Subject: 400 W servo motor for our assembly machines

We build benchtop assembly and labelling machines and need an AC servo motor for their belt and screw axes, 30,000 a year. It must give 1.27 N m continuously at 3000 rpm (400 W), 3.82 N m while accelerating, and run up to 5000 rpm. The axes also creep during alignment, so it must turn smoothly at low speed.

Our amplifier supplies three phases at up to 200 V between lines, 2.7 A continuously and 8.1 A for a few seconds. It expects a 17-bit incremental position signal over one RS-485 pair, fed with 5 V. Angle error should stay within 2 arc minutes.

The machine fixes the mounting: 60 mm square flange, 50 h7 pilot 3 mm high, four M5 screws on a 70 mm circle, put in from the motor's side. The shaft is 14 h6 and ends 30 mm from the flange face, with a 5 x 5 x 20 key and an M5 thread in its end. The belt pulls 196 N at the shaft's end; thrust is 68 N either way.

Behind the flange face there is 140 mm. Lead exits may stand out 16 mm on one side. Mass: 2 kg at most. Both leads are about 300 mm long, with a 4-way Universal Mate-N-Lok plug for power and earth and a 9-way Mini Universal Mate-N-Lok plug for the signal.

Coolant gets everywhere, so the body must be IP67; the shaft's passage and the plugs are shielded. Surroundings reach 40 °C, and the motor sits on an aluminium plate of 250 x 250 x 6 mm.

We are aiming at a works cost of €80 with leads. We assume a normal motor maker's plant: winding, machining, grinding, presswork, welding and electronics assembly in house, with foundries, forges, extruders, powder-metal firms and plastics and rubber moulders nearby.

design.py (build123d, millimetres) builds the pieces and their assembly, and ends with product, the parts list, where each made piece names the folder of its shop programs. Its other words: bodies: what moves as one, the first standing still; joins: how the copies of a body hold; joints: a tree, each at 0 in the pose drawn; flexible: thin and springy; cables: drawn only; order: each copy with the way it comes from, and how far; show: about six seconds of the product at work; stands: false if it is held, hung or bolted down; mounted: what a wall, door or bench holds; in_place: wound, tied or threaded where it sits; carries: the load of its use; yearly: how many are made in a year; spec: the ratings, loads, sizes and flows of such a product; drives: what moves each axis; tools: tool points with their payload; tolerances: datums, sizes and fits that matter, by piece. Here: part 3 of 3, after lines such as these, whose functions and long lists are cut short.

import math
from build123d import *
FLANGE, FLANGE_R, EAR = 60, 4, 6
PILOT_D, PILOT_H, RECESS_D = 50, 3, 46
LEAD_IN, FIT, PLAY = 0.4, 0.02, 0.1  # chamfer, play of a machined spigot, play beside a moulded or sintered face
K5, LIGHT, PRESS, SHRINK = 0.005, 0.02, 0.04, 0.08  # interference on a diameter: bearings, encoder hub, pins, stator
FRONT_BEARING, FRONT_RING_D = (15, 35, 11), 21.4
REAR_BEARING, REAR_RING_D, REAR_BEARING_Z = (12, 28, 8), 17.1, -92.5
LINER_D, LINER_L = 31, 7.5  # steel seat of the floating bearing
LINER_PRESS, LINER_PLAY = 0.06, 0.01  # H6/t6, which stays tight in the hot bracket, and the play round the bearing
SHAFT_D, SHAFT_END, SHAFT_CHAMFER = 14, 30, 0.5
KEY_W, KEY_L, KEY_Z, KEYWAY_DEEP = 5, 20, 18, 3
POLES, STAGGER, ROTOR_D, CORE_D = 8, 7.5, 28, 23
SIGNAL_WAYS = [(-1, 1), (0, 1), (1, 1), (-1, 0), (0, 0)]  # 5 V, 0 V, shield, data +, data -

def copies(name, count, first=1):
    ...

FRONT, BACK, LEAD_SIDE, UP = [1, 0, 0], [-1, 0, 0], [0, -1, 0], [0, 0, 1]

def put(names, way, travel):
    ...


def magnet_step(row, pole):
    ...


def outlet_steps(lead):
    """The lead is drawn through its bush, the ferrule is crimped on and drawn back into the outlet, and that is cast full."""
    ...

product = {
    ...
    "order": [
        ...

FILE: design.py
        put("Wave washer-1", FRONT, 109),
        {"group": "rotor", "steps": [
            {"put": ["Shaft-1"]},
            put("Balance ring-1", BACK, 104), put("Core key-1", LEAD_SIDE, 6), put("Rotor core-2", BACK, 99), put("Rotor core-1", BACK, 70), put("Balance ring-2", BACK, 35),
            *[magnet_step(row, pole) for row in range(2) for pole in range(POLES)],
            {"put": ["Magnet wrap-1"], "in_place": "wound"},
            put(["Rear inner ring-1", "Rear outer ring-1"], BACK, 25), put(["Front inner ring-1", "Front outer ring-1"], FRONT, 45),
            put("Bearing shim-1", FRONT, 35), put("Snap ring-1", FRONT, 35)]},
        put("@rotor", FRONT, 124),
        put("Bearing plate-1", FRONT, 35),
        put(copies("Plate screw", 3), FRONT, 12),
        {"group": "lamp unit", "steps": [{"put": ["Encoder base-1"]}, put("Lamp-1", FRONT, 15), put("Lens-1", BACK, 10)]},
        put("@lamp unit", BACK, 20),
        put(copies("Base screw", 2), BACK, 25),
        put("Hub shim-1", BACK, 8),
        put("Encoder hub-1", BACK, 15),  # pressed on while the shaft stands on its output end
        put("Hub screw-1", BACK, 15),
        # Under a camera, with the shaft turning in its own bearings, the disc is nudged until its track runs true within 0.003; then light cures its glue.
        put("Code disc-1", BACK, 8),
        {"group": "reader", "steps": [{"put": ["Encoder board-1"]}, put("Receiver-1", FRONT, 5), put("Slit plate-1", FRONT, 5),  # bonded under a camera, on the chip's marks
                                      put(["Processor-1", "Line driver-1"], BACK, 5), put("Board socket-1", BACK, 8)]},
        # With the shaft turning, a stage moves the board until sine and cosine are largest and square to each other, within 0.02, and holds it for its screws.
        put("@reader", BACK, 10),
        # The disc needs no clocking: direct current then pulls the rotor to a pole, and the angle read there is stored in the board's memory as the zero of count and pole tracks.
        put(copies("Board screw", 3), BACK, 15),
        put("Board plug-1", [0, 1, 0], 15),
        put("Cover gasket-1", BACK, 30),
        {"group": "cover", "steps": [
            {"put": ["Encoder cover-1"]}, put(copies("Outlet nut", 2), BACK, 15), put("Signal grommet-1", LEAD_SIDE, 8), put("Signal gasket-1", LEAD_SIDE, 10),
            outlet_steps("Signal"), put("@signal outlet", LEAD_SIDE, 15), put(copies("Outlet screw", 2, 3), LEAD_SIDE, 20)]},
        put("@cover", BACK, 35),
        put(copies("Cover screw", 4), BACK, 40),
        put("Lead sleeve-1", UP, 15),
        put(["Power plug-1", *copies("Power contact", 3), "Earth contact-1"], UP, 15),
        put(["Signal plug-1", "Plug shell-1", *copies("Signal contact", len(SIGNAL_WAYS))], UP, 25),
        put("Key-1", LEAD_SIDE, 10),
        put("Rating label-1", UP, 10),
        put("Warning label-1", BACK, 10),
    ],
    "show": [{"move": {"shaft": 90}, "seconds": 0.6}, {"move": {"shaft": 180}, "seconds": 0.6}, {"move": {"shaft": -180}, "seconds": 1.2},
             {"move": {"shaft": 900}, "seconds": 2.2, "steady": True}, {"move": {"shaft": 0}, "seconds": 1.6}],
    "tolerances": {
        "Shaft": {"features": [{"at": [SHAFT_D / 2, 0, KEY_Z], "size": "h6"},
                               {"at": [(FRONT_BEARING[0] + K5) / 2, 0, -FRONT_BEARING[2] / 2], "size": [-0.004, 0.004]},  # k5
                               {"at": [(REAR_BEARING[0] + K5) / 2, 0, REAR_BEARING_Z - REAR_BEARING[2] / 2], "size": [-0.004, 0.004]}]},  # k5
        "Front bracket": {"features": [{"at": [PILOT_D / 2, 0, PILOT_H / 2], "size": "h7"},
                                       {"at": [(FRONT_BEARING[1] + FIT) / 2, 0, -FRONT_BEARING[2] / 2], "size": [-FIT, 0.005]}]},  # 35 H7
        "Rear bracket": {"features": [{"at": [LINER_D / 2, 0, REAR_BEARING_Z - LINER_L / 2], "size": "H6"}]},
        "Bearing liner": {"features": [{"at": [(LINER_D + LINER_PRESS) / 2, 0, LINER_L / 2], "size": [-0.012, 0.004]},  # t6
                                       {"at": [(REAR_BEARING[1] + LINER_PLAY) / 2, 0, LINER_L / 2], "size": [-0.005, 0.01]}]},  # as pressed in
    },
    "carries": [{"on": ["Shaft-1"], "newtons": 196}],
    "stands": False,
    "mounted": ["Front bracket-1"],
    # At rated load 72 W of heat leave through frame and flange; on a 250 x 250 x 6 aluminium plate the winding rises about 72 K.
    # The encoder then stands at up to 97 C, on a plastic base under a plastic cover; its lamp and chips are grades for 125 C.
    # IP67 holds for the body, not for the shaft's passage and the plugs
    "spec": {"grams": 1800, "ip": 67, "volts": 200, "watts": 400, "mates": [["Front bracket-1", "PCD 70"], ["Shaft-1", "M5"]],
             "loads": [{"on": "Shaft-1", "newtons": 196, "way": [0, 0, -1], "at": [SHAFT_END, 0, FLANGE / 2]}, {"on": "Shaft-1", "newtons": 68, "way": BACK},
                       {"joint": "shaft", "newton_metres": 3.82}]},
}
